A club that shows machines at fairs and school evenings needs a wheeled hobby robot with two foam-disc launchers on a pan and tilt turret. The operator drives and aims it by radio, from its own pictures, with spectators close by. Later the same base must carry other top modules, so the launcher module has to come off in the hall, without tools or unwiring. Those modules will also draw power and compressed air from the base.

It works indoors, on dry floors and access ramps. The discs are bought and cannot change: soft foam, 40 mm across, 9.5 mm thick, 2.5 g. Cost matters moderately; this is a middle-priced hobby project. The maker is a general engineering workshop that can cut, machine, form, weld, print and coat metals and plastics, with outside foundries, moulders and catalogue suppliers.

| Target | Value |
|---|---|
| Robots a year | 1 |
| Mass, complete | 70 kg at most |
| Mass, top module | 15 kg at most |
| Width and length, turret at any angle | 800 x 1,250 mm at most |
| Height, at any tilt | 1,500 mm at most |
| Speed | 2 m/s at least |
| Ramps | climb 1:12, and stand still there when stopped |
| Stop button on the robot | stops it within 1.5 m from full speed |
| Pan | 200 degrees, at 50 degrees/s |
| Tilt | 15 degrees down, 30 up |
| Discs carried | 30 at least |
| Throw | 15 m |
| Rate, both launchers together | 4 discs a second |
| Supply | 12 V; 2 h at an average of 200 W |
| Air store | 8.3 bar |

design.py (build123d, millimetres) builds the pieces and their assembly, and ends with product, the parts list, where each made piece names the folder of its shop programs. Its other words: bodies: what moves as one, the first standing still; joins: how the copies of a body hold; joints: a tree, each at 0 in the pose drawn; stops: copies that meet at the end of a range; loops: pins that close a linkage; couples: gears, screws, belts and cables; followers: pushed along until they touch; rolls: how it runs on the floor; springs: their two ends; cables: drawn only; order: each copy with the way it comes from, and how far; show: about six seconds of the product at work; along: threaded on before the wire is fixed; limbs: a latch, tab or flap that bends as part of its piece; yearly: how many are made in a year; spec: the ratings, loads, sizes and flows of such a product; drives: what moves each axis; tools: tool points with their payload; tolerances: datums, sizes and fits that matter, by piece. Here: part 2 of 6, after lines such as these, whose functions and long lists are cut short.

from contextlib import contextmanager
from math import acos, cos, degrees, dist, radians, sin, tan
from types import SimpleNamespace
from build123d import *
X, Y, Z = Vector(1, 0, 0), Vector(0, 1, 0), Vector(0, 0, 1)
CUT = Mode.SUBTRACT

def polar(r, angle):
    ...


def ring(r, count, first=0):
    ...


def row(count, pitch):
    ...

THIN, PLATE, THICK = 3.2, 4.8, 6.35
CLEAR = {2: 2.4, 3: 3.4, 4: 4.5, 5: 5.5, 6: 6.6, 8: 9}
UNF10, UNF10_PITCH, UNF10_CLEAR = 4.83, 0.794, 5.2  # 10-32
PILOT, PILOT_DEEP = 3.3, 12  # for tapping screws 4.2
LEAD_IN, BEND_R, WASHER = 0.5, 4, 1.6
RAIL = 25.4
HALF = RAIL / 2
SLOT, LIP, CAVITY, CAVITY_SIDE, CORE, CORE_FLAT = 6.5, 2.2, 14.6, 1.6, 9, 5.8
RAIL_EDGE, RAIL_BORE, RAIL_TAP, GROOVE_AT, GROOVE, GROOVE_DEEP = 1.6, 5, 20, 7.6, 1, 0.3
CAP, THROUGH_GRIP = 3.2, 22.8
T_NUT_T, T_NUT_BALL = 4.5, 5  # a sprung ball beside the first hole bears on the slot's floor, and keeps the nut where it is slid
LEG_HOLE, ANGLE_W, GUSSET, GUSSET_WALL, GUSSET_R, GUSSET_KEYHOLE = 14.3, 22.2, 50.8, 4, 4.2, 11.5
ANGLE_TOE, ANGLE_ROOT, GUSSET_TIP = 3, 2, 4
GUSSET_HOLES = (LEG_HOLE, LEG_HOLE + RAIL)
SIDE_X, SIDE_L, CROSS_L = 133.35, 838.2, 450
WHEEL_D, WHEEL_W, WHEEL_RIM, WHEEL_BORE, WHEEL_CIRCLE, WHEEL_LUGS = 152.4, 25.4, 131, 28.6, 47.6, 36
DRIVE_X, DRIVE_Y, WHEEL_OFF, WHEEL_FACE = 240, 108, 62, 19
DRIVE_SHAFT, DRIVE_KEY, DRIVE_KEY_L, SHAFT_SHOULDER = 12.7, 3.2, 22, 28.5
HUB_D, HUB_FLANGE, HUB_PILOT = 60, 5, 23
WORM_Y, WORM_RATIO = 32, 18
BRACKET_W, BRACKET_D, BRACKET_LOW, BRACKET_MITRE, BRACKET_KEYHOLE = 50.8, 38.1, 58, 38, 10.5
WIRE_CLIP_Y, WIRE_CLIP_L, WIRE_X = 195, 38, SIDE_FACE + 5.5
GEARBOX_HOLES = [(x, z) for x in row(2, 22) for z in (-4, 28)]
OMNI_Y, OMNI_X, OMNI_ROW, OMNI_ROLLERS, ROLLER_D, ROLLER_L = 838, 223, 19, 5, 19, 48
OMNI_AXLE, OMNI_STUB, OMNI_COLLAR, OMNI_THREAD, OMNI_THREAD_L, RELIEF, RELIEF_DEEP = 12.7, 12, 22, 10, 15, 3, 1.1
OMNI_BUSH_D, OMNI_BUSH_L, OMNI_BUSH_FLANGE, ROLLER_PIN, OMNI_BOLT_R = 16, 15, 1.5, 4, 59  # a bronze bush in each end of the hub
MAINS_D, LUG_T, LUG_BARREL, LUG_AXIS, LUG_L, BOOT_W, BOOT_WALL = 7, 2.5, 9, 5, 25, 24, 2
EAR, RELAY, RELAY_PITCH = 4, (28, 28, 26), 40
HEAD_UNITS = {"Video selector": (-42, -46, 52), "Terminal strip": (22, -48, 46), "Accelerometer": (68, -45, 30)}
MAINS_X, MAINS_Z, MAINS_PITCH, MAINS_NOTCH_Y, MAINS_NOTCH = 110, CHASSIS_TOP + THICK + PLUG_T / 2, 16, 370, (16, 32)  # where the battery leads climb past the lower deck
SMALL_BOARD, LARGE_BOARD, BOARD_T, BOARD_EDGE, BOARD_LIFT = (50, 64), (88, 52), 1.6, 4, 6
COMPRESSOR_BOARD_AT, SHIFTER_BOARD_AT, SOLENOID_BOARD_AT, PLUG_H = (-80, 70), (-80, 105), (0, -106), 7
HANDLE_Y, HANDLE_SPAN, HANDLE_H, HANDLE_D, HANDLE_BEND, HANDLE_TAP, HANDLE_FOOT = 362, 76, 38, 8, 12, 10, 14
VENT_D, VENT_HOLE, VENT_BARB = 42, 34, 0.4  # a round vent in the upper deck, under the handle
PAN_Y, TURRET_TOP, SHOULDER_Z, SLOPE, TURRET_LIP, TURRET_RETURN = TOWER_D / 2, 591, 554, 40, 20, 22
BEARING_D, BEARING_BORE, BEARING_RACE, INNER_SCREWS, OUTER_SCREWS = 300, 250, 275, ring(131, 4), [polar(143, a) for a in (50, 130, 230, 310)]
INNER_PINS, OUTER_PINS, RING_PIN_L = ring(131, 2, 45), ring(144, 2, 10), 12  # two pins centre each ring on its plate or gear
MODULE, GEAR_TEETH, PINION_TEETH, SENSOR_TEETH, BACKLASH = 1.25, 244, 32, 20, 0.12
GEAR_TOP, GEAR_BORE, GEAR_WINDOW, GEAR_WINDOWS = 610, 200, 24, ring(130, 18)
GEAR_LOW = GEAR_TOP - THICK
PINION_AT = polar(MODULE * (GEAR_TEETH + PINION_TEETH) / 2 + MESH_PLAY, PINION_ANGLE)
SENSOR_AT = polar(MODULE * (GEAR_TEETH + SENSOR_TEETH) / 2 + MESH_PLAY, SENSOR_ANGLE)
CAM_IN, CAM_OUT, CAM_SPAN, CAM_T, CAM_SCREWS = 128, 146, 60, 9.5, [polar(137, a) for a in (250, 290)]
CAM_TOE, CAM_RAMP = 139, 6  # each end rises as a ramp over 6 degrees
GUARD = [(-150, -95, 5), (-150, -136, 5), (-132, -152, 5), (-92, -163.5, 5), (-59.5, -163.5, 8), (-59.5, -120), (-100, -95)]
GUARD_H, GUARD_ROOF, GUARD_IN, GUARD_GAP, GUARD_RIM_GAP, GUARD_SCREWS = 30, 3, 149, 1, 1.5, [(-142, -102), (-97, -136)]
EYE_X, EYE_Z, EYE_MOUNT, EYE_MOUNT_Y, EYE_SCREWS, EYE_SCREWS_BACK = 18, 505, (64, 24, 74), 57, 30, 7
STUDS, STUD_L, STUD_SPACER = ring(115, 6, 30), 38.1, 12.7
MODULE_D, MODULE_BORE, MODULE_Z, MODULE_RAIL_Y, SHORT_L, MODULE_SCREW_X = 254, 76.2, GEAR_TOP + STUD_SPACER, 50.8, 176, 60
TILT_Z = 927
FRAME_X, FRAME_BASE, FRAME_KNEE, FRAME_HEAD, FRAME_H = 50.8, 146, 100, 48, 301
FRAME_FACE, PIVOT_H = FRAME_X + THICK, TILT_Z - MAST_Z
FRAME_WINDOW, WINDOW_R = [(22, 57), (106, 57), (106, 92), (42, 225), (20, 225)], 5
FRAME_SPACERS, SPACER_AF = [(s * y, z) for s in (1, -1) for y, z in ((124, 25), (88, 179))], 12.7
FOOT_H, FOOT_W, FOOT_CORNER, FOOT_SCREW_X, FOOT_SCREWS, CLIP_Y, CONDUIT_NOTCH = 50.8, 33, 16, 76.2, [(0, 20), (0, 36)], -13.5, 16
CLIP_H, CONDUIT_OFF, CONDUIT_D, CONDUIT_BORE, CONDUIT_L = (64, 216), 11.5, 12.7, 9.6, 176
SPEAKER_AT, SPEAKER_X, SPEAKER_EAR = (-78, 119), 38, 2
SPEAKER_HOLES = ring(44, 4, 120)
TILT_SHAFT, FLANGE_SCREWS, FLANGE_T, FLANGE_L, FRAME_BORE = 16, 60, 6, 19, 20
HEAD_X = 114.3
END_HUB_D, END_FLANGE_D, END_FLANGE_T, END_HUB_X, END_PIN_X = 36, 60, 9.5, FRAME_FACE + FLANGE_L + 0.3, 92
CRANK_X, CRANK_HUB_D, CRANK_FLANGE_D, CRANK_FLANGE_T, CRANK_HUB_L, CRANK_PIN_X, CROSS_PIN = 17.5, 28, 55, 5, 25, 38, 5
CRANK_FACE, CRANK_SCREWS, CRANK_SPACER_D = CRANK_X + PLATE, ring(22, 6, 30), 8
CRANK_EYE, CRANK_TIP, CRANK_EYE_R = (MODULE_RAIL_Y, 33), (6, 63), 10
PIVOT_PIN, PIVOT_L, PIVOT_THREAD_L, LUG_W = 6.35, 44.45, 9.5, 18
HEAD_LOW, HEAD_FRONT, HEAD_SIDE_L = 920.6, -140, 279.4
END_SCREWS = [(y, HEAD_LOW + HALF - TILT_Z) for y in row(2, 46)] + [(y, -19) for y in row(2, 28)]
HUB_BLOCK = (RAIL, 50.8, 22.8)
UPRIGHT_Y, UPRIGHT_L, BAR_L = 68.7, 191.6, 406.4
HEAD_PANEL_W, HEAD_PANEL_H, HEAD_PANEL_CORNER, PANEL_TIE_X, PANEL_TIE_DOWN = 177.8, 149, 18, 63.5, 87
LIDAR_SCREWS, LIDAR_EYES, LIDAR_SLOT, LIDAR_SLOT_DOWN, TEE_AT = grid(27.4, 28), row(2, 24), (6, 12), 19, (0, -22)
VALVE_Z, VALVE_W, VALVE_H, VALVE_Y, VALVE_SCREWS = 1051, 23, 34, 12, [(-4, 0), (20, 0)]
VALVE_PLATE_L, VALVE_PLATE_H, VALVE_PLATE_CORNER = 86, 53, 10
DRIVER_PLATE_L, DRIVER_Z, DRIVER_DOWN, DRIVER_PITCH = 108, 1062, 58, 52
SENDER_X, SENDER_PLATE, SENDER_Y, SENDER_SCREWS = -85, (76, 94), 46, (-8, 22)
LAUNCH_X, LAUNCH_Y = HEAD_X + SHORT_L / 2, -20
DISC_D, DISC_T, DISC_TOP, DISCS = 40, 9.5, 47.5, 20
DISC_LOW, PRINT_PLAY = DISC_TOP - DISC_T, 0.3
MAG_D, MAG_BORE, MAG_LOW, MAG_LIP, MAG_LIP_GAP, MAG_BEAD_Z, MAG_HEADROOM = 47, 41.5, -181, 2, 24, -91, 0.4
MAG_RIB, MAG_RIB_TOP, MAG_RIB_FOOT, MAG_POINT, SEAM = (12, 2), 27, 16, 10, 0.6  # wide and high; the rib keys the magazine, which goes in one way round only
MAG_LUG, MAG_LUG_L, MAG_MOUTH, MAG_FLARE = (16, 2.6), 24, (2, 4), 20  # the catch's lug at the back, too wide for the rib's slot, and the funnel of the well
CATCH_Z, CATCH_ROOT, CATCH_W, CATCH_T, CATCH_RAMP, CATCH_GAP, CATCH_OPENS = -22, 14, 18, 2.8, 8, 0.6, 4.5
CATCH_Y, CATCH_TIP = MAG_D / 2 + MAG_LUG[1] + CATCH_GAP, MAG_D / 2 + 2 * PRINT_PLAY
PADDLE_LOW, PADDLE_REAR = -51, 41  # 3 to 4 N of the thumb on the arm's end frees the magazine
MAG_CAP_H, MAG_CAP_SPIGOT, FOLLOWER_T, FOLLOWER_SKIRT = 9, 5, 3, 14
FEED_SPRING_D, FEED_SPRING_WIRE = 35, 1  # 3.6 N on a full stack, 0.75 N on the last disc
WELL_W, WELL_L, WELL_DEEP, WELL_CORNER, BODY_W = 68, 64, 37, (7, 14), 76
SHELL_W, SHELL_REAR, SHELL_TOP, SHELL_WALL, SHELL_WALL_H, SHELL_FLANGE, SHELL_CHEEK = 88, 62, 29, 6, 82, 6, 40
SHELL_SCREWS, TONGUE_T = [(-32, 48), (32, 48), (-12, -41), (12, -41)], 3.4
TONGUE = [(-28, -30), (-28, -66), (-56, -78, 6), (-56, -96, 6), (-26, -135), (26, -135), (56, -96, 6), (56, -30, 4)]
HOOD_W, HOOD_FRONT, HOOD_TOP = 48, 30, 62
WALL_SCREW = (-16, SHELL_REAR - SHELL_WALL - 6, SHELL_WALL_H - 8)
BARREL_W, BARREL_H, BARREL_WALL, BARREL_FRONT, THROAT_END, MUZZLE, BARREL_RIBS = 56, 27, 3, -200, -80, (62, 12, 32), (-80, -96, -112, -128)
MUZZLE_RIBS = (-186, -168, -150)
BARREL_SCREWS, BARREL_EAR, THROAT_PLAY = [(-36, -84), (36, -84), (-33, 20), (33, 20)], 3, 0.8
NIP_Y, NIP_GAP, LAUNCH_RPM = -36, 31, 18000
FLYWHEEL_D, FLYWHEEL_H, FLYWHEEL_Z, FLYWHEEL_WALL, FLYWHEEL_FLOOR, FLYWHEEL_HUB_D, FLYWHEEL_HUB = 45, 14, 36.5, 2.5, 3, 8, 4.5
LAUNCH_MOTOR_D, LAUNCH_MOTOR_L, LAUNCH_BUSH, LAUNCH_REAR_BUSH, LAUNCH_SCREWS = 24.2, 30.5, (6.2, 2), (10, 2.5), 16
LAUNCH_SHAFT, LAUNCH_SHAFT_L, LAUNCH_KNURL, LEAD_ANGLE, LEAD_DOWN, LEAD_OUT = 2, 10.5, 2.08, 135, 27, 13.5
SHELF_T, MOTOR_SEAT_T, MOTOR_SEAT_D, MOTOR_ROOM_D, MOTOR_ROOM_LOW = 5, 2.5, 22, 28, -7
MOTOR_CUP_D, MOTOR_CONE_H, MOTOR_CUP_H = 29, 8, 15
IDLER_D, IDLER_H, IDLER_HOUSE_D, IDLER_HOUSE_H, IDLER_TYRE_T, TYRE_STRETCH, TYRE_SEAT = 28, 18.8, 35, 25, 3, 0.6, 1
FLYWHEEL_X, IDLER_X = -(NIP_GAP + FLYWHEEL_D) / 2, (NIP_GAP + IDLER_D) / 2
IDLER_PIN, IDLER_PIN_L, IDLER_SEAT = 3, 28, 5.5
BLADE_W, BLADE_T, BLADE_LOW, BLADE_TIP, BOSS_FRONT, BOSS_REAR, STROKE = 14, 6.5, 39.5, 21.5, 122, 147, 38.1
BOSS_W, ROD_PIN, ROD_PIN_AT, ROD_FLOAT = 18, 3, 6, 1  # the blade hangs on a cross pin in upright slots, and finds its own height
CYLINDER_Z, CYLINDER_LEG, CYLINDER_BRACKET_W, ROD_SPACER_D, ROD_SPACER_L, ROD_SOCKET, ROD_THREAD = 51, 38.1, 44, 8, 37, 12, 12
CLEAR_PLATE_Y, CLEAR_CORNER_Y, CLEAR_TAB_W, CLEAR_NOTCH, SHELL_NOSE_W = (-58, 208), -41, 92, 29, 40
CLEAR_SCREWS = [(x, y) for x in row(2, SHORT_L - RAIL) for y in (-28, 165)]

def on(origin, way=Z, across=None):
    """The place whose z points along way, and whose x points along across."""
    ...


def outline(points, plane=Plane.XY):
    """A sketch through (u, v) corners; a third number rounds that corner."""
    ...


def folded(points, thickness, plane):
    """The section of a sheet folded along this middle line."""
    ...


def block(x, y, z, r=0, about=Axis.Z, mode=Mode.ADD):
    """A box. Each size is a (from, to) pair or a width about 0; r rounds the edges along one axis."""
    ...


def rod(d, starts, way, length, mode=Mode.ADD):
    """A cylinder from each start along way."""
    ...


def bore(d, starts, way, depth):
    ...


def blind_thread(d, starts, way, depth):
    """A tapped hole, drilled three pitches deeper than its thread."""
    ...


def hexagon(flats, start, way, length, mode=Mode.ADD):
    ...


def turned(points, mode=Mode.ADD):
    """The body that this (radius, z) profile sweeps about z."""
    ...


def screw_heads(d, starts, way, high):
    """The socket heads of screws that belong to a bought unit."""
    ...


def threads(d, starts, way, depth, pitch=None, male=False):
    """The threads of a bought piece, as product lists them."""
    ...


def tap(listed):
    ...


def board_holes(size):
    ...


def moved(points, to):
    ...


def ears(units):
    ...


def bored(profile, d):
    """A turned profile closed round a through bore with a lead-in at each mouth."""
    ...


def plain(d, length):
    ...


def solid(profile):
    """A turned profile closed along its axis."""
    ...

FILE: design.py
def make_limit_cam():
    first, last = 270 - CAM_SPAN / 2, 270 + CAM_SPAN / 2
    with BuildPart() as part:
        with BuildSketch():
            with BuildLine():
                Polyline(polar(CAM_IN, first), polar(CAM_TOE, first), polar(CAM_OUT, first + CAM_RAMP))
                ThreePointArc(polar(CAM_OUT, first + CAM_RAMP), polar(CAM_OUT, 270), polar(CAM_OUT, last - CAM_RAMP))
                Polyline(polar(CAM_OUT, last - CAM_RAMP), polar(CAM_TOE, last), polar(CAM_IN, last))
                ThreePointArc(polar(CAM_IN, last), polar(CAM_IN, 270), polar(CAM_IN, first))
            make_face()
        extrude(amount=CAM_T, dir=Z)
        with Locations(*CAM_SCREWS):
            Hole(CLEAR[4] / 2)
    return part.part


def make_gear_guard():
    """Its origin lies on the pan axis, on the turret plate."""
    with BuildPart() as part:
        extrude(outline(GUARD), amount=GUARD_H)
        for at, count in ((PINION_AT, PINION_TEETH), (SENSOR_AT, SENSOR_TEETH)):
            bore(MODULE * (count + 2) + 2 * GUARD_GAP, (*at, 0), Z, GUARD_H - GUARD_ROOF)
        bore(2 * GUARD_IN, (0, 0, 0), Z, GUARD_H)
        bore(MODULE * (GEAR_TEETH + 2) + 2 * GUARD_RIM_GAP, (0, 0, 0), Z, GEAR_TOP - TURRET_TOP + GUARD_RIM_GAP)
        bore(CLEAR[3], [(*p, 0) for p in GUARD_SCREWS], Z, GUARD_H)
    return part.part


EYE_HOLES = [(EYE_X, z + EYE_Z - TURRET_TOP + THIN) for z in (22, 37)]


def make_camera_mount():
    """It hangs from its origin."""
    w, d, h = EYE_MOUNT
    with BuildPart() as part:
        extrude(outline([(-w / 2, 0), (w / 2, 0), (w / 2, -h, 3), (8 - w / 2, -h, 3), (-w / 2, 8 - h, 3)], Plane.XZ), amount=d / 2, both=True)
        block(w - 10, (THICK - d / 2, d / 2), (5 - h + 3, -14), 3, Axis.Y, CUT)
        bore(PILOT, [(x, EYE_SCREWS_BACK, 0) for x in row(2, EYE_SCREWS)], -Z, PILOT_DEEP)
        bore(CLEAR[4], [(x, -d / 2, z) for x, z in EYE_HOLES], Y, THICK)
    return part.part


# ==== Made pieces: mast
def make_module_plate():
    with BuildPart() as part:
        with BuildSketch():
            Circle(MODULE_D / 2)
            Circle(MODULE_BORE / 2, mode=CUT)
        extrude(amount=THIN)
        with Locations(*STUDS):
            Hole(UNF10_CLEAR / 2 + 0.15)
        with GridLocations(2 * MODULE_SCREW_X, 2 * MODULE_RAIL_Y, 2, 2):
            Hole(CLEAR[6] / 2)
    return part.part


def make_a_frame():
    """Its x lies fore and aft, its y up from the foot."""
    side = [(FRAME_BASE, 0), (FRAME_BASE, FRAME_KNEE), (FRAME_HEAD, FRAME_H)]
    with BuildPart() as part:
        extrude(outline(side + [(-x, y) for x, y in reversed(side)]), amount=THICK)
        for s in (1, -1):
            extrude(outline([(s * x, y, WINDOW_R) for x, y in FRAME_WINDOW]), amount=THICK, mode=CUT)
        with Locations((0, PIVOT_H)):
            Hole(FRAME_BORE / 2)
        with Locations(*FRAME_SPACERS, *[(x, PIVOT_H) for x in row(2, FLANGE_SCREWS)]):
            Hole(CLEAR[6] / 2)
        with Locations(*moved(SPEAKER_HOLES[:2], SPEAKER_AT)):
            Hole(CLEAR[4] / 2)
        with Locations(*FOOT_SCREWS, *[(CLIP_Y, y) for y in CLIP_H]):
            Hole(4 / 2)
    return part.part


def make_frame_foot():
    """Its corner lies along y, its sole along x."""
    with BuildPart() as part:
        extrude(folded([(THIN / 2, FOOT_H), (THIN / 2, THIN / 2), (FOOT_W, THIN / 2)], THIN, Plane.XZ), amount=FRAME_BASE, both=True)
        for s in (1, -1):
            extrude(outline([(FOOT_W, s * FRAME_BASE), (FOOT_W - FOOT_CORNER, s * FRAME_BASE), (FOOT_W, s * (FRAME_BASE - FOOT_CORNER))]), amount=THIN, mode=CUT)
        block((FOOT_W - 19, FOOT_W + CONDUIT_NOTCH), CONDUIT_NOTCH, (0, THIN), CONDUIT_NOTCH / 2 - 1, mode=CUT)
        bore(CLEAR[6], [(FOOT_SCREW_X - FRAME_FACE, y, 0) for y in row(2, 2 * MODULE_RAIL_Y)], Z, THIN)
        bore(CLEAR[6], [(0, *p) for p in FRAME_SPACERS[::2]], X, THIN)
        bore(CLEAR[4], [(0, *p) for p in FOOT_SCREWS], X, THIN)
    return part.part


def make_frame_spacer():
    with BuildPart() as part:
        hexagon(SPACER_AF, (0, 0, 0), Z, 2 * FRAME_X)
        blind_thread(6, (0, 0, 0), Z, 16)
        blind_thread(6, (0, 0, 2 * FRAME_X), -Z, 16)
    return part.part


SHAFT_HALF, SHAFT_D = HEAD_X - 2, TILT_SHAFT - 0.05
SHAFT_PINS = [s * x for s in (1, -1) for x in (CRANK_PIN_X, END_PIN_X)]
SHAFT_PROFILE = [(r, z - SHAFT_HALF) for r, z in plain(SHAFT_D, 2 * SHAFT_HALF)]


def make_tilt_shaft():
    with BuildPart() as part:
        turned(solid(SHAFT_PROFILE))
        bore(CROSS_PIN, [(-TILT_SHAFT, 0, z) for z in SHAFT_PINS], X, 2 * TILT_SHAFT)
    return part.part


def flanged(flange_d, flange_t, d, length):
    """The profile of a hub that stands on its flange."""
    return [(flange_d / 2 - LEAD_IN, 0), (flange_d / 2, LEAD_IN), (flange_d / 2, flange_t - LEAD_IN), (flange_d / 2 - LEAD_IN, flange_t),
            (d / 2, flange_t), (d / 2, length - LEAD_IN), (d / 2 - LEAD_IN, length)]


END_HUB_PROFILE = flanged(END_FLANGE_D, END_FLANGE_T, END_HUB_D, HEAD_X - END_HUB_X)
CRANK_HUB_PROFILE = flanged(CRANK_FLANGE_D, CRANK_FLANGE_T, CRANK_HUB_D, CRANK_HUB_L)


def make_end_hub():
    with BuildPart() as part:
        turned(bored(END_HUB_PROFILE, TILT_SHAFT))
        bore(CLEAR[6], [(*p, 0) for p in END_SCREWS], Z, END_FLANGE_T)
        bore(CROSS_PIN, (-END_HUB_D, 0, HEAD_X - END_PIN_X), X, 2 * END_HUB_D)
    return part.part


def make_crank_hub():
    with BuildPart() as part:
        turned(bored(CRANK_HUB_PROFILE, TILT_SHAFT))
        bore(CLEAR[4], [(*p, 0) for p in CRANK_SCREWS], Z, CRANK_FLANGE_T)
        bore(CROSS_PIN, (-CRANK_HUB_D, 0, CRANK_PIN_X - CRANK_FACE), X, 2 * CRANK_HUB_D)
    return part.part


def make_crank_plate():
    r = CRANK_FLANGE_D / 2
    with BuildPart() as part:
        with BuildSketch():
            Circle(r)
            add(outline([(0, 0), polar(r, -45), (CRANK_EYE[0] + 1.6 * CRANK_EYE_R, CRANK_EYE[1], CRANK_EYE_R), (CRANK_TIP[0] + 6, CRANK_TIP[1], 3), (CRANK_TIP[0] - 6, CRANK_TIP[1], 3), polar(r, 135)]))
        extrude(amount=PLATE)
        Hole(TILT_SHAFT / 2)
        with Locations(*CRANK_SCREWS):
            Hole(CLEAR[4] / 2)
        with Locations(CRANK_EYE):
            Hole(PIVOT_PIN / 2)
    return part.part


# ==== Made pieces: head
def make_hub_block():
    """It hangs under the rail; x points away from the hub."""
    w, length, h = HUB_BLOCK
    with BuildPart() as part:
        block((0, w), length, (-h, 0))
        bore(CLEAR[6], (HALF, 0, 0), -Z, h)
        blind_thread(6, [(0, y, z + TILT_Z - HEAD_LOW) for y, z in END_SCREWS[2:]], X, 12)
    return part.part


def head_panel():
    """Its origin lies at the middle of the top bar's slot."""
    low = HALF - HEAD_PANEL_H
    side = [(HEAD_PANEL_W / 2 - HEAD_PANEL_CORNER, low), (HEAD_PANEL_W / 2, low + HEAD_PANEL_CORNER), (HEAD_PANEL_W / 2, HALF)]
    with BuildPart() as part:
        extrude(outline(side + [(-x, y) for x, y in reversed(side)]), amount=THICK)
        with Locations(*[(s * PANEL_TIE_X + x, 0) for s in (1, -1) for x in row(2, RAIL)], *[(s * PANEL_TIE_X, -PANEL_TIE_DOWN) for s in (1, -1)]):
            Hole(CLEAR[6] / 2)
    return part.part


def make_front_panel():
    with BuildPart() as part:
        add(head_panel())
        with Locations(*moved(LIDAR_SCREWS, (0, -PANEL_TIE_DOWN))):
            Hole(3 / 2)
        with BuildSketch():
            with Locations((0, -PANEL_TIE_DOWN - LIDAR_SLOT_DOWN)):
                SlotOverall(LIDAR_SLOT[1], LIDAR_SLOT[0], rotation=90)
        extrude(amount=THICK, mode=CUT)
    return part.part


def make_rear_panel():
    with BuildPart() as part:
        add(head_panel())
        with Locations(*ears(HEAD_UNITS), TEE_AT, *moved(board_holes(LARGE_BOARD), SOLENOID_BOARD_AT)):
            Hole(3 / 2)
    return part.part


def make_valve_plate():
    """Its origin lies on the upright's slot, its x points aft."""
    front, half = HALF - VALVE_PLATE_L, VALVE_PLATE_H / 2
    side = [(HALF, half, 1), (front + VALVE_PLATE_CORNER, half, 1), (front, half - VALVE_PLATE_CORNER, 1)]
    with BuildPart() as part:
        extrude(outline(side + [(x, -y, r) for x, y, r in reversed(side)]), amount=PLATE)
        with GridLocations(0, RAIL, 1, 2):
            Hole(CLEAR[6] / 2)
        with Locations(*moved(VALVE_SCREWS, (VALVE_Y - UPRIGHT_Y, 0))):
            Hole(CLEAR[4] / 2)
    return part.part


def make_driver_plate():
    """Its origin lies at its screw."""
    with BuildPart() as part:
        with BuildSketch():
            with Locations((0, HALF - DRIVER_PLATE_L / 2)):
                RectangleRounded(RAIL, DRIVER_PLATE_L, 2)
        extrude(amount=THICK)
        Hole(CLEAR[6] / 2)
        with Locations(*[(0, y - DRIVER_DOWN) for y in row(2, DRIVER_PITCH)]):
            Hole(3 / 2)
    return part.part


def make_transmitter_plate():
    with BuildPart() as part:
        with BuildSketch():
            with Locations((0, SENDER_PLATE[1] / 2 - HALF)):
                RectangleRounded(*SENDER_PLATE, 2)
        extrude(amount=PLATE)
        with GridLocations(RAIL, 0, 3, 1):
            Hole(CLEAR[6] / 2)
        with Locations(*[(0, SENDER_Y + y) for y in SENDER_SCREWS]):
            Hole(CLEAR[4] / 2)
    return part.part


def make_launcher_plate():
    front, rear = CLEAR_PLATE_Y
    inner, hub = SHORT_L / 2 - RAIL - 3, -LAUNCH_Y
    side = [(CLEAR_TAB_W / 2, front, 3), (CLEAR_TAB_W / 2 + CLEAR_CORNER_Y - front, CLEAR_CORNER_Y, 4), (SHORT_L / 2, CLEAR_CORNER_Y, 2), (SHORT_L / 2, hub - CLEAR_NOTCH, 2),
            (inner, hub - CLEAR_NOTCH, 4), (inner, hub + CLEAR_NOTCH, 4), (SHORT_L / 2, hub + CLEAR_NOTCH, 2), (SHORT_L / 2, rear, 2)]
    with BuildPart() as part:
        extrude(outline(side + [(-x, y, r) for x, y, r in reversed(side)], Plane.XY.offset(-THICK)), amount=THICK)
        block(WELL_W + 1, WELL_L + 1, (-THICK, 0), 4, mode=CUT)
        block(CATCH_W + 6, (0, PADDLE_REAR + 2), (-THICK, 0), 4, mode=CUT)
        bore(MOTOR_ROOM_D, (FLYWHEEL_X, NIP_Y, 0), -Z, THICK)
        with Locations(*CLEAR_SCREWS):
            Hole(CLEAR[6] / 2)
        with Locations(*SHELL_SCREWS):
            Hole(CLEAR[4] / 2)
    return part.part


def clipped(width, low, high, corner):
    """An upright outline with its two top corners cut off."""
    return [(-width / 2, low), (width / 2, low), (width / 2, high - corner), (width / 2 - corner, high), (corner - width / 2, high), (-width / 2, high - corner)]


def motor_cup(play, mode):
    """The cone and cup that hang under the barrel's shelf, round the launch motor."""
    rim, cup = FLYWHEEL_D / 2 + 1.5 + play, MOTOR_CUP_D / 2 + play
    with BuildPart(mode=Mode.PRIVATE) as shape:
        turned(solid([(cup, -MOTOR_CUP_H - play), (cup, -MOTOR_CONE_H - play), (rim, -play), (rim, SHELF_T)]))
    with Locations((FLYWHEEL_X, NIP_Y, SHELL_TOP)):
        add(shape.part, mode=mode)

def make_launcher_shell():
    front, wall, r = -WELL_L / 2, SHELL_REAR - SHELL_WALL, MAG_D / 2 + PRINT_PLAY
    slot_half, back, knee = MAG_RIB[0] / 2 + PRINT_PLAY, CATCH_Y + CATCH_T, -WELL_DEEP - 1.5
    keyway = [(MAG_FLARE / 2, -WELL_DEEP), (slot_half, MAG_POINT - WELL_DEEP), (slot_half, SHELL_TOP)]
    arm = [(CATCH_Y, CATCH_ROOT), (CATCH_Y, CATCH_Z), (CATCH_TIP, CATCH_Z), (CATCH_TIP, CATCH_Z - 1), (CATCH_Y, CATCH_Z - 1 - CATCH_RAMP),
           (CATCH_Y, knee - 2, 3), (PADDLE_REAR - 2.5, PADDLE_LOW, 1), (PADDLE_REAR, PADDLE_LOW + 2.5, 1), (back, knee, 1), (back, CATCH_ROOT)]
    with BuildPart() as part:
        block(WELL_W, WELL_L, (-WELL_DEEP, 0), 4)
        for s in (1, -1):
            extrude(outline([(s * WELL_W / 2, -WELL_DEEP), (s * WELL_W / 2, WELL_CORNER[1] - WELL_DEEP), (s * (WELL_W / 2 - WELL_CORNER[0]), -WELL_DEEP)], Plane.XZ), amount=WELL_L / 2, both=True, mode=CUT)
        block(SEAM, (front, front + SEAM), (-WELL_DEEP, -THICK), mode=CUT)
        block(SHELL_W, (front, SHELL_REAR), (0, SHELL_FLANGE), 4)
        block(BODY_W, (front, SHELL_REAR), (0, SHELL_TOP), 4)
        block(SHELL_NOSE_W, (front - 15, front), (0, SHELL_TOP), 0)
        extrude(outline(TONGUE, Plane.XY.offset(SHELL_TOP - TONGUE_T)), amount=TONGUE_T)
        rod(11, [(*p, SHELL_TOP) for p in BARREL_SCREWS[:2]], -Z, PILOT_DEEP + 2)
        rod(9, (IDLER_X, NIP_Y, SHELL_TOP), -Z, IDLER_SEAT + 2)
        extrude(outline(clipped(SHELL_W, 0, SHELL_CHEEK, 8), Plane.XZ.offset(-SHELL_REAR)), amount=SHELL_REAR - HOOD_FRONT)
        extrude(outline(clipped(HOOD_W, 0, HOOD_TOP, 10), Plane.XZ.offset(-SHELL_REAR)), amount=SHELL_REAR - HOOD_FRONT)
        extrude(outline(clipped(BODY_W, 0, SHELL_WALL_H, 9), Plane.XZ.offset(-SHELL_REAR)), amount=SHELL_WALL)
        rod(9, WALL_SCREW, Y, 6)
        block((0, 6), (wall - 6, wall), (WALL_SCREW[2] - 5, WALL_SCREW[2] + 5), 1.5, Axis.Y)
        rod(4, (6, wall - 3, WALL_SCREW[2]), X, 3)
        block(30, (wall, SHELL_REAR), (HOOD_TOP, HOOD_TOP + 4), mode=CUT)
        bore(PILOT, WALL_SCREW, Y, PILOT_DEEP)
        for s in (1, -1):
            bore(5, (s * WELL_W / 2, -20, -16), X * -s, 2)
        for d, high in ((7, 3), (2.5, 12)):
            rod(d, [(x, HOOD_FRONT + 5, SHELL_CHEEK) for x in row(2, 64)], Z, high)
        block(HOOD_W, (HOOD_FRONT + 5, wall), (0, SHELL_TOP), 3, mode=CUT)
        # The well, with its funnel and the slot for the magazine's rib
        turned(solid([(r + MAG_MOUTH[0], -WELL_DEEP), (r, MAG_MOUTH[1] - WELL_DEEP), (r, SHELL_TOP)]), CUT)
        extrude(outline(keyway + [(-x, z) for x, z in reversed(keyway)], Plane.XZ), amount=r + MAG_RIB[1] + PRINT_PLAY, dir=-Y, mode=CUT)
        # The catch: a springy arm in the rear wall, whose hook snaps under the magazine's lug
        block(CATCH_W + 2 * CATCH_GAP, (0, HOOD_FRONT + 6), (-WELL_DEEP, CATCH_ROOT), mode=CUT)
        extrude(outline(arm, Plane.YZ), amount=CATCH_W / 2, both=True)
        block(BLADE_W + 2 * PRINT_PLAY, (HOOD_FRONT, SHELL_REAR), (BLADE_LOW - PRINT_PLAY, BLADE_LOW + BLADE_T + PRINT_PLAY), mode=CUT)
        motor_cup(2 * PRINT_PLAY, CUT)
        bore(MOTOR_CUP_D + 4 * PRINT_PLAY, (FLYWHEEL_X, NIP_Y, MOTOR_ROOM_LOW), Z, SHELL_TOP - MOTOR_ROOM_LOW)
        bore(IDLER_PIN + PRINT_PLAY, (IDLER_X, NIP_Y, SHELL_TOP), -Z, IDLER_SEAT)
        bore(PILOT, [(*p, 0) for p in SHELL_SCREWS], Z, PILOT_DEEP)
        bore(PILOT, [(*p, SHELL_TOP) for p in BARREL_SCREWS], -Z, PILOT_DEEP)
    return part.part


def chamfered(width, low, high, corner):
    return clipped(width, low, high, corner)[2:] + [(-width / 2, low + corner), (corner - width / 2, low), (width / 2 - corner, low), (width / 2, low + corner)]


def make_barrel():
    top, mouth = SHELL_TOP + BARREL_H, Plane.XZ.offset(-BARREL_FRONT)
    muzzle_low = SHELL_TOP + (BARREL_H - MUZZLE[2]) / 2
    with BuildPart() as part:
        extrude(outline([(*p, 3) for p in chamfered(MUZZLE[0], muzzle_low, muzzle_low + MUZZLE[2], 4)], mouth), amount=MUZZLE[1], dir=Y)
        fillet(part.edges().group_by(Axis.Y)[0], 1.5)
        extrude(outline(clipped(BARREL_W, SHELL_TOP, top, 3), mouth.offset(-2)), amount=HOOD_FRONT - PRINT_PLAY - BARREL_FRONT - 2, dir=Y)
        for y in BARREL_RIBS:
            extrude(outline(clipped(BARREL_W + 3, SHELL_TOP, top + 1.5, 3.5), Plane.XZ.offset(-y)), amount=2)
        block(BARREL_W + 3, (BARREL_RIBS[-1], BARREL_RIBS[0]), (top - 5, top - 3))
        block(BARREL_W + 3, (BARREL_FRONT + MUZZLE[1], BARREL_RIBS[0]), (SHELL_TOP + 8, SHELL_TOP + 10))
        block(SEAM, (BARREL_FRONT, BARREL_FRONT + SEAM), (muzzle_low, muzzle_low + MUZZLE[2]), mode=CUT)
        block(10, (BARREL_FRONT + 2, BARREL_FRONT + 10), (muzzle_low - 14, muzzle_low), 2.5, Axis.Y)
        for x in row(2, 8):
            block((x - 2, x + 2), (BARREL_FRONT + 4, BARREL_FRONT + 22), (top, top + 12), 1.5, Axis.X)
        for x in (-22, -15, 15, 22):
            block((x - 1.5, x + 1.5), (-16, 22), (top - 2, top + 10))
            rod(5, [(x, y, top - 2) for y in (-16, 6)], Z, 16)
        rod(4, (0, -5, top), Z, 14)
        block(30, (12, 15), (top, top + 7))
        motor_cup(0, Mode.ADD)
        for d, low, high in ((IDLER_HOUSE_D + 2, 0, 6), (IDLER_HOUSE_D - 1.6, 6, 7), (IDLER_HOUSE_D, 7, IDLER_HOUSE_H)):
            rod(d, (IDLER_X, NIP_Y, SHELL_TOP + low), Z, high - low)
        for x, y in BARREL_SCREWS:
            block((0, x * 1.15), (y - 6, y + 6), (SHELL_TOP, SHELL_TOP + BARREL_EAR), 3)
        block(BARREL_W - 2 * BARREL_WALL, (BARREL_FRONT, THROAT_END), (SHELL_TOP + BARREL_WALL, top - BARREL_WALL), 2, Axis.Y, CUT)
        block(MUZZLE[0] - 8, (BARREL_FRONT, BARREL_FRONT + 1.5), (muzzle_low + 4, muzzle_low + MUZZLE[2] - 4), 3, Axis.Y, CUT)
        for s in (1, -1):
            for y in MUZZLE_RIBS:
                block((s * (BARREL_W / 2 - BARREL_WALL - 1.5), s * (BARREL_W / 2 - 1)), (y - 1, y + 1), (SHELL_TOP + 1, top - 2.5))
        block(MAG_BORE, (THROAT_END, 0), (DISC_LOW - THROAT_PLAY, DISC_TOP + THROAT_PLAY), mode=CUT)
        bore(MAG_D + 4 * PRINT_PLAY, (0, 0, SHELL_TOP), Z, DISC_TOP + MAG_LIP + MAG_HEADROOM - SHELL_TOP)
        block(BLADE_W + 2 * THROAT_PLAY, (0, HOOD_FRONT), (BLADE_LOW - THROAT_PLAY, BLADE_LOW + BLADE_T + THROAT_PLAY), mode=CUT)
        bore(LAUNCH_MOTOR_D + 1, (FLYWHEEL_X, NIP_Y, SHELL_TOP), -Z, MOTOR_CUP_H)
        bore(FLYWHEEL_D + 2, (FLYWHEEL_X, NIP_Y, SHELL_TOP + SHELF_T), Z, 2 * BARREL_H)
        bore(MOTOR_SEAT_D, (FLYWHEEL_X, NIP_Y, SHELL_TOP + MOTOR_SEAT_T), Z, SHELF_T)
        bore(LAUNCH_BUSH[0] + PRINT_PLAY, (FLYWHEEL_X, NIP_Y, SHELL_TOP), Z, SHELF_T)
        bore(CLEAR[2], [(FLYWHEEL_X, NIP_Y + y, SHELL_TOP) for y in row(2, LAUNCH_SCREWS)], Z, SHELF_T)
        bore(IDLER_D + 2, (IDLER_X, NIP_Y, SHELL_TOP), Z, IDLER_H + 2 * PRINT_PLAY)
        bore(IDLER_PIN + PRINT_PLAY, (IDLER_X, NIP_Y, SHELL_TOP), Z, IDLER_PIN_L - IDLER_SEAT + 2 * PRINT_PLAY)
        bore(CLEAR[4], [(*p, SHELL_TOP) for p in BARREL_SCREWS], Z, BARREL_EAR)
    return part.part


def make_magazine():
    top, r = DISC_TOP + MAG_LIP, MAG_D / 2
    rib_y, lug_y, lug_top = -r - MAG_RIB[1], r + MAG_LUG[1], CATCH_Z + MAG_LUG_L
    rib = [(MAG_RIB[0] / 2, MAG_LOW), (MAG_RIB[0] / 2, MAG_RIB_TOP - MAG_POINT), (1, MAG_RIB_TOP)]
    with BuildPart() as part:
        extrude(outline(rib + [(-x, z) for x, z in reversed(rib)], Plane.XZ), amount=-rib_y, dir=-Y)
        extrude(outline([(rib_y, MAG_RIB_TOP - MAG_POINT), (-r + 0.5, MAG_RIB_TOP), (rib_y, MAG_RIB_TOP)], Plane.YZ), amount=r, both=True, mode=CUT)
        block(MAG_RIB[0], (rib_y - 1, 0), (MAG_LOW, MAG_LOW + MAG_RIB_FOOT))
        block(SEAM, (rib_y - 1, rib_y + SEAM), (MAG_LOW, -WELL_DEEP), mode=CUT)
        extrude(outline([(0, CATCH_Z), (lug_y, CATCH_Z), (lug_y, lug_top - MAG_POINT), (r - 1, lug_top), (0, lug_top)], Plane.YZ), amount=MAG_LUG[0] / 2, both=True)
        turned([(0, MAG_LOW), (r, MAG_LOW), (r, MAG_BEAD_Z - 2), (r + 1.2, MAG_BEAD_Z - 1), (r + 1.2, MAG_BEAD_Z + 1), (r, MAG_BEAD_Z + 2), (r, DISC_TOP), (r - MAG_LIP, top), (0, top)])
        bore(MAG_BORE, (0, 0, MAG_LOW), Z, DISC_TOP - MAG_LOW)
        block(MAG_LIP_GAP, MAG_D, (DISC_TOP, top), mode=CUT)
        block(MAG_BORE, (-MAG_D, 0), (DISC_LOW - THROAT_PLAY, DISC_TOP), mode=CUT)
        block(BLADE_W + 2, (0, MAG_D), (DISC_LOW - THROAT_PLAY, DISC_TOP), mode=CUT)
    return part.part


def make_magazine_cap():
    spigot = MAG_BORE / 2 - 0.15
    with BuildPart() as part:
        turned([(0, -MAG_CAP_H), (MAG_D / 4, -MAG_CAP_H, 16), (MAG_D / 2, -2, 1), (MAG_D / 2, 0), (spigot, 0), (spigot, MAG_CAP_SPIGOT - LEAD_IN), (spigot - LEAD_IN, MAG_CAP_SPIGOT),
                (FEED_SPRING_D / 2 + 1, MAG_CAP_SPIGOT), (FEED_SPRING_D / 2 + 1, 0), (0, 0)])
    return part.part


def make_follower():
    with BuildPart() as part:
        turned([(0, 0), (DISC_D / 2 + 0.4, 0, 1), (DISC_D / 2 + 0.4, -FOLLOWER_SKIRT), (FEED_SPRING_D / 2 + 1, -FOLLOWER_SKIRT), (FEED_SPRING_D / 2 + 1, -FOLLOWER_T), (0, -FOLLOWER_T)])
    return part.part


def tyre_seat(d, length):
    """The profile of a wheel whose tyre stands on a low flange."""
    return [(d / 2 + 0.7, 0), (d / 2 + 1, 0.3), (d / 2 + 1, TYRE_SEAT), (d / 2, TYRE_SEAT), *plain(d, length)[2:]]


FLYWHEEL_PROFILE = [(FLYWHEEL_HUB_D / 2, -FLYWHEEL_HUB), (FLYWHEEL_HUB_D / 2, 0), (FLYWHEEL_D / 2, 0), *plain(FLYWHEEL_D, FLYWHEEL_H)[2:]]
IDLER_PROFILE, IDLER_BORE = tyre_seat(IDLER_D - 2 * IDLER_TYRE_T + TYRE_STRETCH, IDLER_H), IDLER_PIN + 0.1
IDLER_TYRE_L = IDLER_H - 2 * TYRE_SEAT
ROD_SPACER_PROFILE = plain(ROD_SPACER_D, ROD_SPACER_L)


def make_launch_wheel():
    with BuildPart() as part:
        turned(solid(FLYWHEEL_PROFILE))
        bore(FLYWHEEL_D - 2 * FLYWHEEL_WALL, (0, 0, FLYWHEEL_FLOOR), Z, FLYWHEEL_H)
        with Locations(on((0, 0, -FLYWHEEL_HUB), -Z)):
            CounterSinkHole(LAUNCH_SHAFT / 2, LAUNCH_SHAFT / 2 + LEAD_IN, counter_sink_angle=90)
    return part.part


def make_idler():
    with BuildPart() as part:
        turned(solid(IDLER_PROFILE))
        Hole(IDLER_BORE / 2)
    return part.part


def make_idler_tyre():
    with BuildPart() as part:
        rod(IDLER_D, (0, 0, 0), Z, IDLER_TYRE_L)
        Hole(IDLER_D / 2 - IDLER_TYRE_T)
    return part.part


ROD_FRONT = BOSS_REAR - ROD_SOCKET


def make_push_rod():
    top = CYLINDER_Z + BLADE_W / 2
    with BuildPart() as part:
        extrude(outline([(BLADE_TIP, BLADE_LOW + 1), (BLADE_TIP + 2, BLADE_LOW), (BOSS_REAR, BLADE_LOW), (BOSS_REAR, top, 2), (BOSS_FRONT + 8, top, 2),
                         (BOSS_FRONT - 8, BLADE_LOW + BLADE_T, 6), (BLADE_TIP, BLADE_LOW + BLADE_T)], Plane.YZ), amount=BLADE_W / 2, both=True)
        block(BOSS_W, (ROD_FRONT - 3, BOSS_REAR), (BLADE_LOW, top), 2, Axis.X)
        bore(ROD_SPACER_D + 2 * ROD_FLOAT, (0, BOSS_REAR, CYLINDER_Z), -Y, ROD_SOCKET + ROD_FLOAT)
        with BuildSketch(Plane.YZ):
            with Locations((ROD_FRONT + ROD_PIN_AT, CYLINDER_Z)):
                SlotCenterToCenter(2 * ROD_FLOAT, ROD_PIN + PRINT_PLAY, rotation=90)
        extrude(amount=BOSS_W, both=True, mode=CUT)
    return part.part


def make_rod_spacer():
    with BuildPart() as part:
        turned(solid(ROD_SPACER_PROFILE))
        blind_thread(UNF10, (0, 0, ROD_SPACER_L), -Z, ROD_THREAD + 2)
        bore(ROD_PIN, (-ROD_SPACER_D, 0, ROD_PIN_AT), X, 2 * ROD_SPACER_D)
    return part.part


# ==== Made pieces: circuit boards
def bare_board(size):
    with BuildPart() as part:
        with BuildSketch():
            Rectangle(*size)
        extrude(amount=BOARD_T)
        with Locations(*board_holes(size)):
            Hole(3.2 / 2)
    return part.part


def make_compressor_board():
    return bare_board(SMALL_BOARD)


def make_level_shifter_board():
    return bare_board(SMALL_BOARD)


def make_solenoid_board():
    return bare_board(LARGE_BOARD)


# ==== Bought pieces: fasteners and small hardware, to their standards
def shank(d, length):
    tip = min(0.12 * d, 0.6)
    return [(0, -length), (d / 2 - tip, -length), (d / 2, tip - length), (d / 2, 0)]


def make_button_screw(d, length):
    head, high, key = {3: (5.7, 1.65, 2), 4: (7.6, 2.2, 2.5), 5: (9.5, 2.75, 3), 6: (10.5, 3.3, 4), 8: (14, 4.4, 5)}[d]  # ISO 7380
    with BuildPart() as part:
        with BuildSketch(Plane.XZ):
            with BuildLine():
                Polyline((0, high), *shank(d, length), (head / 2, 0), (head / 2, 0.15 * high))
                ThreePointArc((head / 2, 0.15 * high), (0.38 * head, 0.68 * high), (0.24 * head, high))
                Line((0.24 * head, high), (0, high))
            make_face()
        revolve()
        hexagon(key, (0, 0, high), -Z, 0.6 * high, CUT)
    return part.part


def make_cap_screw(d, length):
    head, key = {2: (3.8, 1.5), 3: (5.5, 2.5), 4: (7, 3), 5: (8.5, 4), 6: (10, 5)}[d]  # ISO 4762
    with BuildPart() as part:
        turned([*shank(d, length), (head / 2, 0), (head / 2, 0.9 * d), (0.45 * head, d), (0, d)])
        hexagon(key, (0, 0, d), -Z, 0.55 * d, CUT)
    return part.part


def make_hex_bolt(d, length):
    flats, high = {5: (8, 3.5), 6: (10, 4)}[d]  # ISO 4017
    with BuildPart() as part:
        turned([*shank(d, length), (0, 0)])
        hexagon(flats, (0, 0, 0), Z, high)
    return part.part


def make_set_screw(d, length):
    with BuildPart() as part:
        turned([*shank(d, length), (0, 0)])
        hexagon(d / 2, (0, 0, 0), -Z, 0.5 * d, CUT)
    return part.part


def make_tapping_screw(length):
    with BuildPart() as part:
        turned([(0, -length), (0.4, -length), (2.1, 3.4 - length), (2.1, 0), (4, 0), (4, 2), (2.6, 3.5), (0, 3.5)])
        block(4, 1, (1.8, 3.5), mode=CUT)
        block(1, 4, (1.8, 3.5), mode=CUT)
    return part.part


PIVOT_THREAD = threads(5, [(0, 0, PIVOT_L)], Z, PIVOT_THREAD_L, male=True)


def make_pivot_screw():
    r = PIVOT_PIN / 2 - 0.025
    with BuildPart() as part:
        turned(solid([(4.3, -4.8), (4.75, -4.3), (4.75, 0), (r, 0), (r, PIVOT_L)]))
        tap(PIVOT_THREAD)
        hexagon(3.2, (0, 0, -4.8), Z, 3, CUT)
    return part.part


def make_lock_nut(d):
    flats, body, high = {4: (7, 3.2, 5), 5: (8, 4.7, 6.2), 6: (10, 5.2, 7), 10: (16, 8.4, 11.4)}[d]  # about ISO 7040
    with BuildPart() as part:
        hexagon(flats, (0, 0, 0), Z, body)
        turned([(0, body), (0.47 * flats, body), (0.4 * flats, high), (0, high)])
        Hole(d / 2)
    return part.part


def make_thin_nut(d, flats, high):
    with BuildPart() as part:
        hexagon(flats, (0, 0, 0), Z, high)
        Hole(d / 2)
    return part.part


def make_sleeve(d, hole, length):
    """Washers, spacers and tapped standoffs."""
    with BuildPart() as part:
        rod(d, (0, 0, 0), Z, length)
        Hole(hole / 2)
    return part.part


def make_dowel(d, length):
    with BuildPart() as part:
        turned(solid([(0.4 * d, 0), (d / 2, d / 10), (d / 2, length - d / 10), (0.4 * d, length)]))
    return part.part


def make_spring_pin(d, length):
    with BuildPart() as part:
        turned(plain(d + 0.08, length) + [(0.3 * d, length), (0.3 * d, 0)])
        block((0, d), 0.6, (0, length), mode=CUT)
    return part.part


def make_cable_bush():
    with BuildPart() as part:
        turned([(2.1, -RAIL), (3, -RAIL), (3.5, 1 - RAIL), (3.5, 0), (5.5, 0), (5.5, 1.5), (2.1, 1.5)])
    return part.part


def make_key(size, high, length):
    with BuildPart() as part:
        block((0, high), size, (0, length))
    return part.part


def t_nut_taps(count):
    return threads(6, [(x, 0, 0) for x in row(count, RAIL)], -Z, T_NUT_T)


def make_t_nut(count):
    with BuildPart() as part:
        extrude(outline([(-5.5, 0), (5.5, 0), (5.5, -2), (4, -T_NUT_T), (-4, -T_NUT_T), (-5.5, -2)], Plane.YZ), amount=(count * RAIL - 12) / 2, both=True)
        with Locations((row(count, RAIL)[0] + T_NUT_BALL, 0, -T_NUT_T)):
            Sphere(HALF - CORE / 2 - LIP - T_NUT_T)
        tap(t_nut_taps(count))
    return part.part


def make_gusset():
    inner = GUSSET - GUSSET_WALL * 2 ** 0.5
    with BuildPart() as part:
        extrude(outline([(0, 0), (GUSSET, 0), (GUSSET, PLATE, GUSSET_TIP), (PLATE, GUSSET, GUSSET_TIP), (0, GUSSET)]), amount=ANGLE_W / 2, both=True)
        extrude(outline([(PLATE, PLATE, GUSSET_R), (inner, PLATE, GUSSET_R), (PLATE, inner, GUSSET_R)]), amount=ANGLE_W / 2, both=True, mode=CUT)
        for along, up in ((X, Y), (Y, X)):
            bore(CLEAR[6], [along * h for h in GUSSET_HOLES], up, PLATE)
            bore(GUSSET_KEYHOLE, [along * h + up * PLATE for h in GUSSET_HOLES], up, GUSSET)
    return part.part


HANDLE_TAPS = threads(4, [(x, 0, 0) for x in row(2, HANDLE_SPAN)], Z, HANDLE_TAP)


def make_handle():
    with BuildPart() as part:
        with BuildLine(Plane.XZ) as path:
            FilletPolyline((-HANDLE_SPAN / 2, 0), (-HANDLE_SPAN / 2, HANDLE_H), (HANDLE_SPAN / 2, HANDLE_H), (HANDLE_SPAN / 2, 0), radius=HANDLE_BEND)
        with BuildSketch():
            with Locations((-HANDLE_SPAN / 2, 0)):
                Circle(HANDLE_D / 2)
        sweep(path=path.line)
        rod(HANDLE_FOOT, [(x, 0, 0) for x in row(2, HANDLE_SPAN)], Z, 3)
        tap(HANDLE_TAPS)
    return part.part


def make_deck_vent():
    r = VENT_HOLE / 2 - 0.1
    with BuildPart() as part:
        turned([(0, 0), (r - 1.2, 0), (r - 1.2, -THICK - 2.5), (r - 0.4, -THICK - 2.5), (r + 0.1 + VENT_BARB, -THICK - 0.6), (r + 0.1 + VENT_BARB, -THICK), (r, -THICK), (r, 0),
                (VENT_D / 2, 0), (VENT_D / 2 - 1, 2), (r - 1, 2), (r - 2, 1.2), (0, 1.2)])
        with Locations((0, 0, -THICK)), PolarLocations(r, 6):
            Box(6, 7, 2 * THICK, mode=CUT)
        for y in row(5, 5):
            block(26 - abs(y), (y - 1.2, y + 1.2), (0, 2), 1, mode=CUT)
    return part.part


def make_end_cap(count):
    with BuildPart() as part:
        block(RAIL, count * RAIL, (0, CAP), RAIL_EDGE)
        fillet(part.edges().group_by(Axis.Z)[-1], 1)
        bore(CLEAR[6], [(0, y, 0) for y in row(count, RAIL)], Z, CAP)
    return part.part


def make_push_in_cap():
    with BuildPart() as part:
        block(RAIL, RAIL, (0, CAP), RAIL_EDGE)
        fillet(part.edges().group_by(Axis.Z)[-1], 1)
        turned([(0, -8), *[(RAIL_BORE / 2 + r, z + up) for z in (-8, -5.5, -3) for r, up in ((-0.4, 0), (0.04, 1.5), (0.04, 2.5))], (RAIL_BORE / 2 + 0.04, 0), (0, 0)])
    return part.part


STUD_THREAD = threads(UNF10, [(0, 0, 0)], -Z, STUD_L, UNF10_PITCH, True)


def make_module_stud():
    with BuildPart() as part:
        turned([*shank(UNF10, STUD_L), (4.6, 0), (4.6, 2.8, 1.5), (0, 2.8)])
        hexagon(3.2, (0, 0, 2.8), -Z, 1.8, CUT)
    return part.part


def make_thumbnut():
    with BuildPart() as part:
        turned([(UNF10 / 2, 0), (4.8, 0), (4.8, 1.5), (3.8, 3), (3.8, 4.5), (6.3, 5.5), (6.3, 8.5), (5.5, 9.3), (UNF10 / 2, 9.3)])
        with Locations((0, 0, 7)), PolarLocations(6.3, 24):
            Box(0.5, 0.5, 4, rotation=(0, 0, 45), mode=CUT)
    return part.part


def make_conduit_clip():
    with BuildPart() as part:
        block((0, 20), 17, 24, 2)
        block((0, EAR), (CLIP_Y - 5, 0), 24)
        bore(CONDUIT_D, (CONDUIT_OFF, 0, -12), Z, 24)
        bore(CLEAR[4], (0, CLIP_Y, 0), X, EAR)
    return part.part


def make_conduit():
    r = CONDUIT_D / 2
    ribs = [(r - drop, z + up) for z in range(0, CONDUIT_L, 4) for drop, up in ((0, 0), (0, 2), (0.9, 3))]
    with BuildPart() as part:
        turned([(CONDUIT_BORE / 2, 0), *ribs, (r, CONDUIT_L), (CONDUIT_BORE / 2, CONDUIT_L)])
    return part.part


def make_wire_clip():
    """It lies on the rail's face, and x points away from it."""
    with BuildPart() as part:
        block((0, 12), WIRE_CLIP_L, 16, 1.5, Axis.Y)
        barb = [(0, SLOT / 2), (-LIP, SLOT / 2), (-LIP, SLOT / 2 + 0.4), (-LIP - 2.5, SLOT / 2 - 0.4), (-LIP - 2.5, SLOT / 2 - 1.2), (0, SLOT / 2 - 1.2)]
        for s in (1, -1):
            extrude(outline([(x, s * z) for x, z in barb], Plane.XZ), amount=WIRE_CLIP_L / 2, both=True)
        block((0.8, 10.4), WIRE_CLIP_L, 12, 1, Axis.Y, CUT)
    return part.part


def make_lead_clamp():
    """It grips the two battery leads; its origin lies on the post's face, level with the lower one."""
    out = SIDE_X - HALF - MAINS_X
    with BuildPart() as part:
        block((0, out + 6), 18, (-6.5, MAINS_PITCH + 6.5), 2, Axis.Y)
        block((0, PLATE), 18, (0, 2 * MAINS_PITCH + 9))
        bore(MAINS_D, [(out, -9, z) for z in (0, MAINS_PITCH)], Y, 18)
        bore(CLEAR[6], (0, 0, 2 * MAINS_PITCH), X, PLATE)
    return part.part


def make_threaded_rod(d, length):
    with BuildPart() as part:
        rod(d, (0, 0, 0), -Z, length)
    return part.part


# ==== Bought pieces: drives and wheels
GEARBOX_TAPS = threads(5, [(x, RAIL + BRACKET_D - DRIVE_Y, z) for x, z in GEARBOX_HOLES], Y, 11)
SHAFT_END = WHEEL_OFF + WHEEL_FACE + HUB_FLANGE - 0.5
DRIVE_SHAFT_TAPS = [t for s in (1, -1) for t in threads(5, [(s * SHAFT_END, 0, 0)], X * -s, 14)]
KEY_SEAT, GEARBOX_Z, TIE_BOLT_ANGLE = DRIVE_SHAFT / 2 - 1.8, (-34, 39), 63


def make_gearbox():
    with BuildPart() as part:
        low, high = GEARBOX_Z
        block(32, (16, 50), (low, 36), 6)
        fillet(part.edges().group_by(Axis.Z)[0], 4)
        block(36, (RAIL + BRACKET_D - DRIVE_Y, 36), GEARBOX_Z, 5, Axis.X)
        for s in (1, -1):
            block((s * 18, s * 18.6), (-37, 35), (low + 1, high - 1), 7, Axis.X)
            block((s * 18.6, s * 23), (-38, 36), GEARBOX_Z, 8, Axis.X)
            with Locations(on((s * 25.5, 0, 0), X * s)):
                Cone(21, 18, 5)
            screw_heads(7, [(s * 23, y - 1, z) for y in row(2, 60) for z in (low + 8, high - 8)], X * s, 2.5)
        rod(68, (0, WORM_Y, 33), Z, 9)
        with Locations((0, WORM_Y, 31)):
            Cone(24, 34, 4)
        bore(52, (-12, 0, 0), X, 24)
        bore(15.06, (-30, 0, 0), X, 60)
        bore(19, (0, WORM_Y, -20), Z, 42)
        bore(8.06, (0, WORM_Y, -30), Z, 72)
        tap(GEARBOX_TAPS)
    return part.part


def make_drive_motor_can():
    with BuildPart() as part:
        rod(64, (0, WORM_Y, 42), Z, 86)
        bore(58, (0, WORM_Y, 42), Z, 86)
        rod(60, (0, WORM_Y, 52), Z, 54)
        bore(47, (0, WORM_Y, 52), Z, 54)
        block(60, (WORM_Y - 4, WORM_Y + 4), (111, 119))
        bore(20.2, (0, WORM_Y, 108), Z, 14)
        bore(5, [(x, WORM_Y + y, 121) for x, y in ring(32.5, 2, TIE_BOLT_ANGLE + 60)], Z, 7)
    return part.part


def make_drive_motor_cap():
    with BuildPart() as part:
        rod(65.5, (0, WORM_Y, 128), Z, 17)
        fillet(part.edges().sort_by(Axis.Z)[-1], 2)
        rod(24, (0, WORM_Y, 145), Z, 1)
        bore(6, [(x, WORM_Y + y, 145) for x, y in ring(24, 2, TIE_BOLT_ANGLE + 90)], -Z, 0.5)
        with BuildSketch(Plane.XY.offset(133)):
            with Locations((0, WORM_Y)), PolarLocations(32, 2, TIE_BOLT_ANGLE):
                RectangleRounded(26, 19, 8)
        extrude(amount=13, mode=CUT)
        for x, y in ring(26.5, 2, TIE_BOLT_ANGLE):
            rod(11, (x, WORM_Y + y, 133), Z, 1)
            hexagon(8, (x, WORM_Y + y, 134), Z, 3.5)
        bore(8.06, (0, WORM_Y, 128), Z, 12)
    return part.part


def make_armature():
    with BuildPart() as part:
        turned(solid([(4, -29.8), (4, -16), (8, -16), (8, 16), (4, 16), (4, 46), (18, 48), (18, 54), (23, 54), (23, 104), (18, 104), (16, 108), (10, 108), (10, 122), (4, 122), (4, 139.8)]))
    return part.part


def make_drive_shaft():
    with BuildPart() as part:
        rod(DRIVE_SHAFT - 0.03, (-SHAFT_END, 0, 0), X, 2 * SHAFT_END)
        rod(15, (-SHAFT_SHOULDER, 0, 0), X, 2 * SHAFT_SHOULDER)
        rod(24, (-11.8, 0, 0), X, 23.6)
        rod(47, (-7, 0, 0), X, 14)
        for s in (1, -1):
            block((s * (SHAFT_END - 2 - DRIVE_KEY_L), s * (SHAFT_END - 2)), DRIVE_KEY, (KEY_SEAT, DRIVE_SHAFT), mode=CUT)
        tap(DRIVE_SHAFT_TAPS)
    return part.part


WHEEL_TAPS = threads(5, [(*p, WHEEL_FACE) for p in ring(WHEEL_CIRCLE / 2, 6)], -Z, 18)


def make_wheel_core():
    r, half = WHEEL_RIM / 2, WHEEL_W / 2
    with BuildPart() as part:
        turned([(WHEEL_BORE / 2, -half), (29, -half), (29, -1.5, 3), (r - 3, -1.5, 3), (r - 3, -half), (r, -half), (r, half), (r - 3, half), (r - 3, 1.5, 3), (29, 1.5, 3), (29, WHEEL_FACE), (WHEEL_BORE / 2, WHEEL_FACE)])
        for k in range(6):
            spoke = Plane.XZ.rotated((0, 0, 60 * k))
            extrude(outline([(28, -half), (r - 2, 3 - half), (r - 2, half - 3), (28, half + 2)], spoke), amount=3, both=True)
        tap(WHEEL_TAPS)
    return part.part


def make_wheel_tread():
    r, step = WHEEL_D / 2, 360 / WHEEL_LUGS
    with BuildPart() as part:
        for half in (0, 1):
            lugs = [polar(r - drop, step * (k + half / 2 + t)) for k in range(WHEEL_LUGS) for drop, t in ((1.5, -0.33), (0, -0.28), (0, 0.28), (1.5, 0.33))]
            extrude(outline(lugs), amount=WHEEL_W * (half - 0.5))
        for s in (1, -1):
            turned([(r - 1.2, s * WHEEL_W / 2), (r + 1, s * WHEEL_W / 2), (r + 1, s * (WHEEL_W / 2 - 2.2))], CUT)
        Hole(WHEEL_RIM / 2)
    return part.part


ROLLER_R = (WHEEL_D - ROLLER_D) / 2
ROLLER_SPOTS = [Rot(0, 0, 360 * (k + half / 2) / OMNI_ROLLERS) * on((ROLLER_R, 0, OMNI_ROW * (half - 0.5)), Y) for half in (0, 1) for k in range(OMNI_ROLLERS)]


OMNI_BOLTS = [on((*p, (2 * half - 1) * (OMNI_ROW - 2)), Z * (2 * half - 1)) for half in (0, 1) for p in ring(OMNI_BOLT_R, OMNI_ROLLERS, 360 * (half + 1) / 2 / OMNI_ROLLERS)]


def make_omni_wheel():
    with BuildPart() as part:
        rod(60, (0, 0, 2 - OMNI_ROW), Z, 2 * OMNI_ROW - 4)
        rod(26, (0, 0, OMNI_BUSH_FLANGE - OMNI_ROW), Z, 2 * (OMNI_ROW - OMNI_BUSH_FLANGE))
        for half in (0, 1):
            rod(WHEEL_D - 10, (0, 0, OMNI_ROW * (half - 0.5) - 7), Z, 14)
        with Locations(*OMNI_BOLTS):
            Cylinder(5, 15, align=(Align.CENTER, Align.CENTER, Align.MAX))
        with Locations(*ROLLER_SPOTS):
            Cylinder(ROLLER_D / 2 + 1.5, ROLLER_L + 1, mode=CUT)
            Cylinder(ROLLER_PIN / 2, ROLLER_L + 2)
        Hole(OMNI_BUSH_D / 2)
    return part.part


def make_omni_bolt():
    """The head of a screw that holds the wheel's side plates together."""
    with BuildPart() as part:
        turned([(0, 0), (4, 0), (4, 2.6, 2), (0, 2.6)])
        hexagon(2.5, (0, 0, 2.6), -Z, 1.5, CUT)
    return part.part

def make_omni_bush():
    r = OMNI_BUSH_D / 2 + 0.02
    with BuildPart() as part:
        turned(bored([(r - LEAD_IN, -OMNI_BUSH_L), (r, LEAD_IN - OMNI_BUSH_L), (r, -OMNI_BUSH_FLANGE), (OMNI_COLLAR / 2, -OMNI_BUSH_FLANGE), (OMNI_COLLAR / 2, 0)], OMNI_AXLE))
    return part.part


def make_omni_roller():
    end = ((WHEEL_D / 2) ** 2 - (ROLLER_L / 2) ** 2) ** 0.5 - ROLLER_R
    eye = ROLLER_PIN / 2 + 0.1
    with BuildPart() as part:
        with BuildSketch(Plane.XZ):
            with BuildLine():
                Polyline((end, ROLLER_L / 2), (eye, ROLLER_L / 2), (eye, -ROLLER_L / 2), (end, -ROLLER_L / 2))
                ThreePointArc((end, -ROLLER_L / 2), (ROLLER_D / 2, 0), (end, ROLLER_L / 2))
            make_face()
        revolve()
    return part.part


INNER_TAPS = threads(5, [(*p, 0) for p in INNER_SCREWS], Z, 8.5)
OUTER_TAPS = threads(5, [(*p, GEAR_LOW - TURRET_TOP) for p in OUTER_SCREWS], -Z, 8.5)


def make_inner_ring():
    with BuildPart() as part:
        turned([(BEARING_BORE / 2, 0), (BEARING_RACE / 2 - 0.3, 0), (BEARING_RACE / 2 - 0.3, 4), (BEARING_RACE / 2 + 2, 6.3), (BEARING_RACE / 2 - 0.3, 8.6), (BEARING_RACE / 2 - 0.3, 10.5), (BEARING_BORE / 2, 10.5)])
        tap(INNER_TAPS)
        bore(CROSS_PIN, [(*p, 0) for p in INNER_PINS], Z, RING_PIN_L)
    return part.part
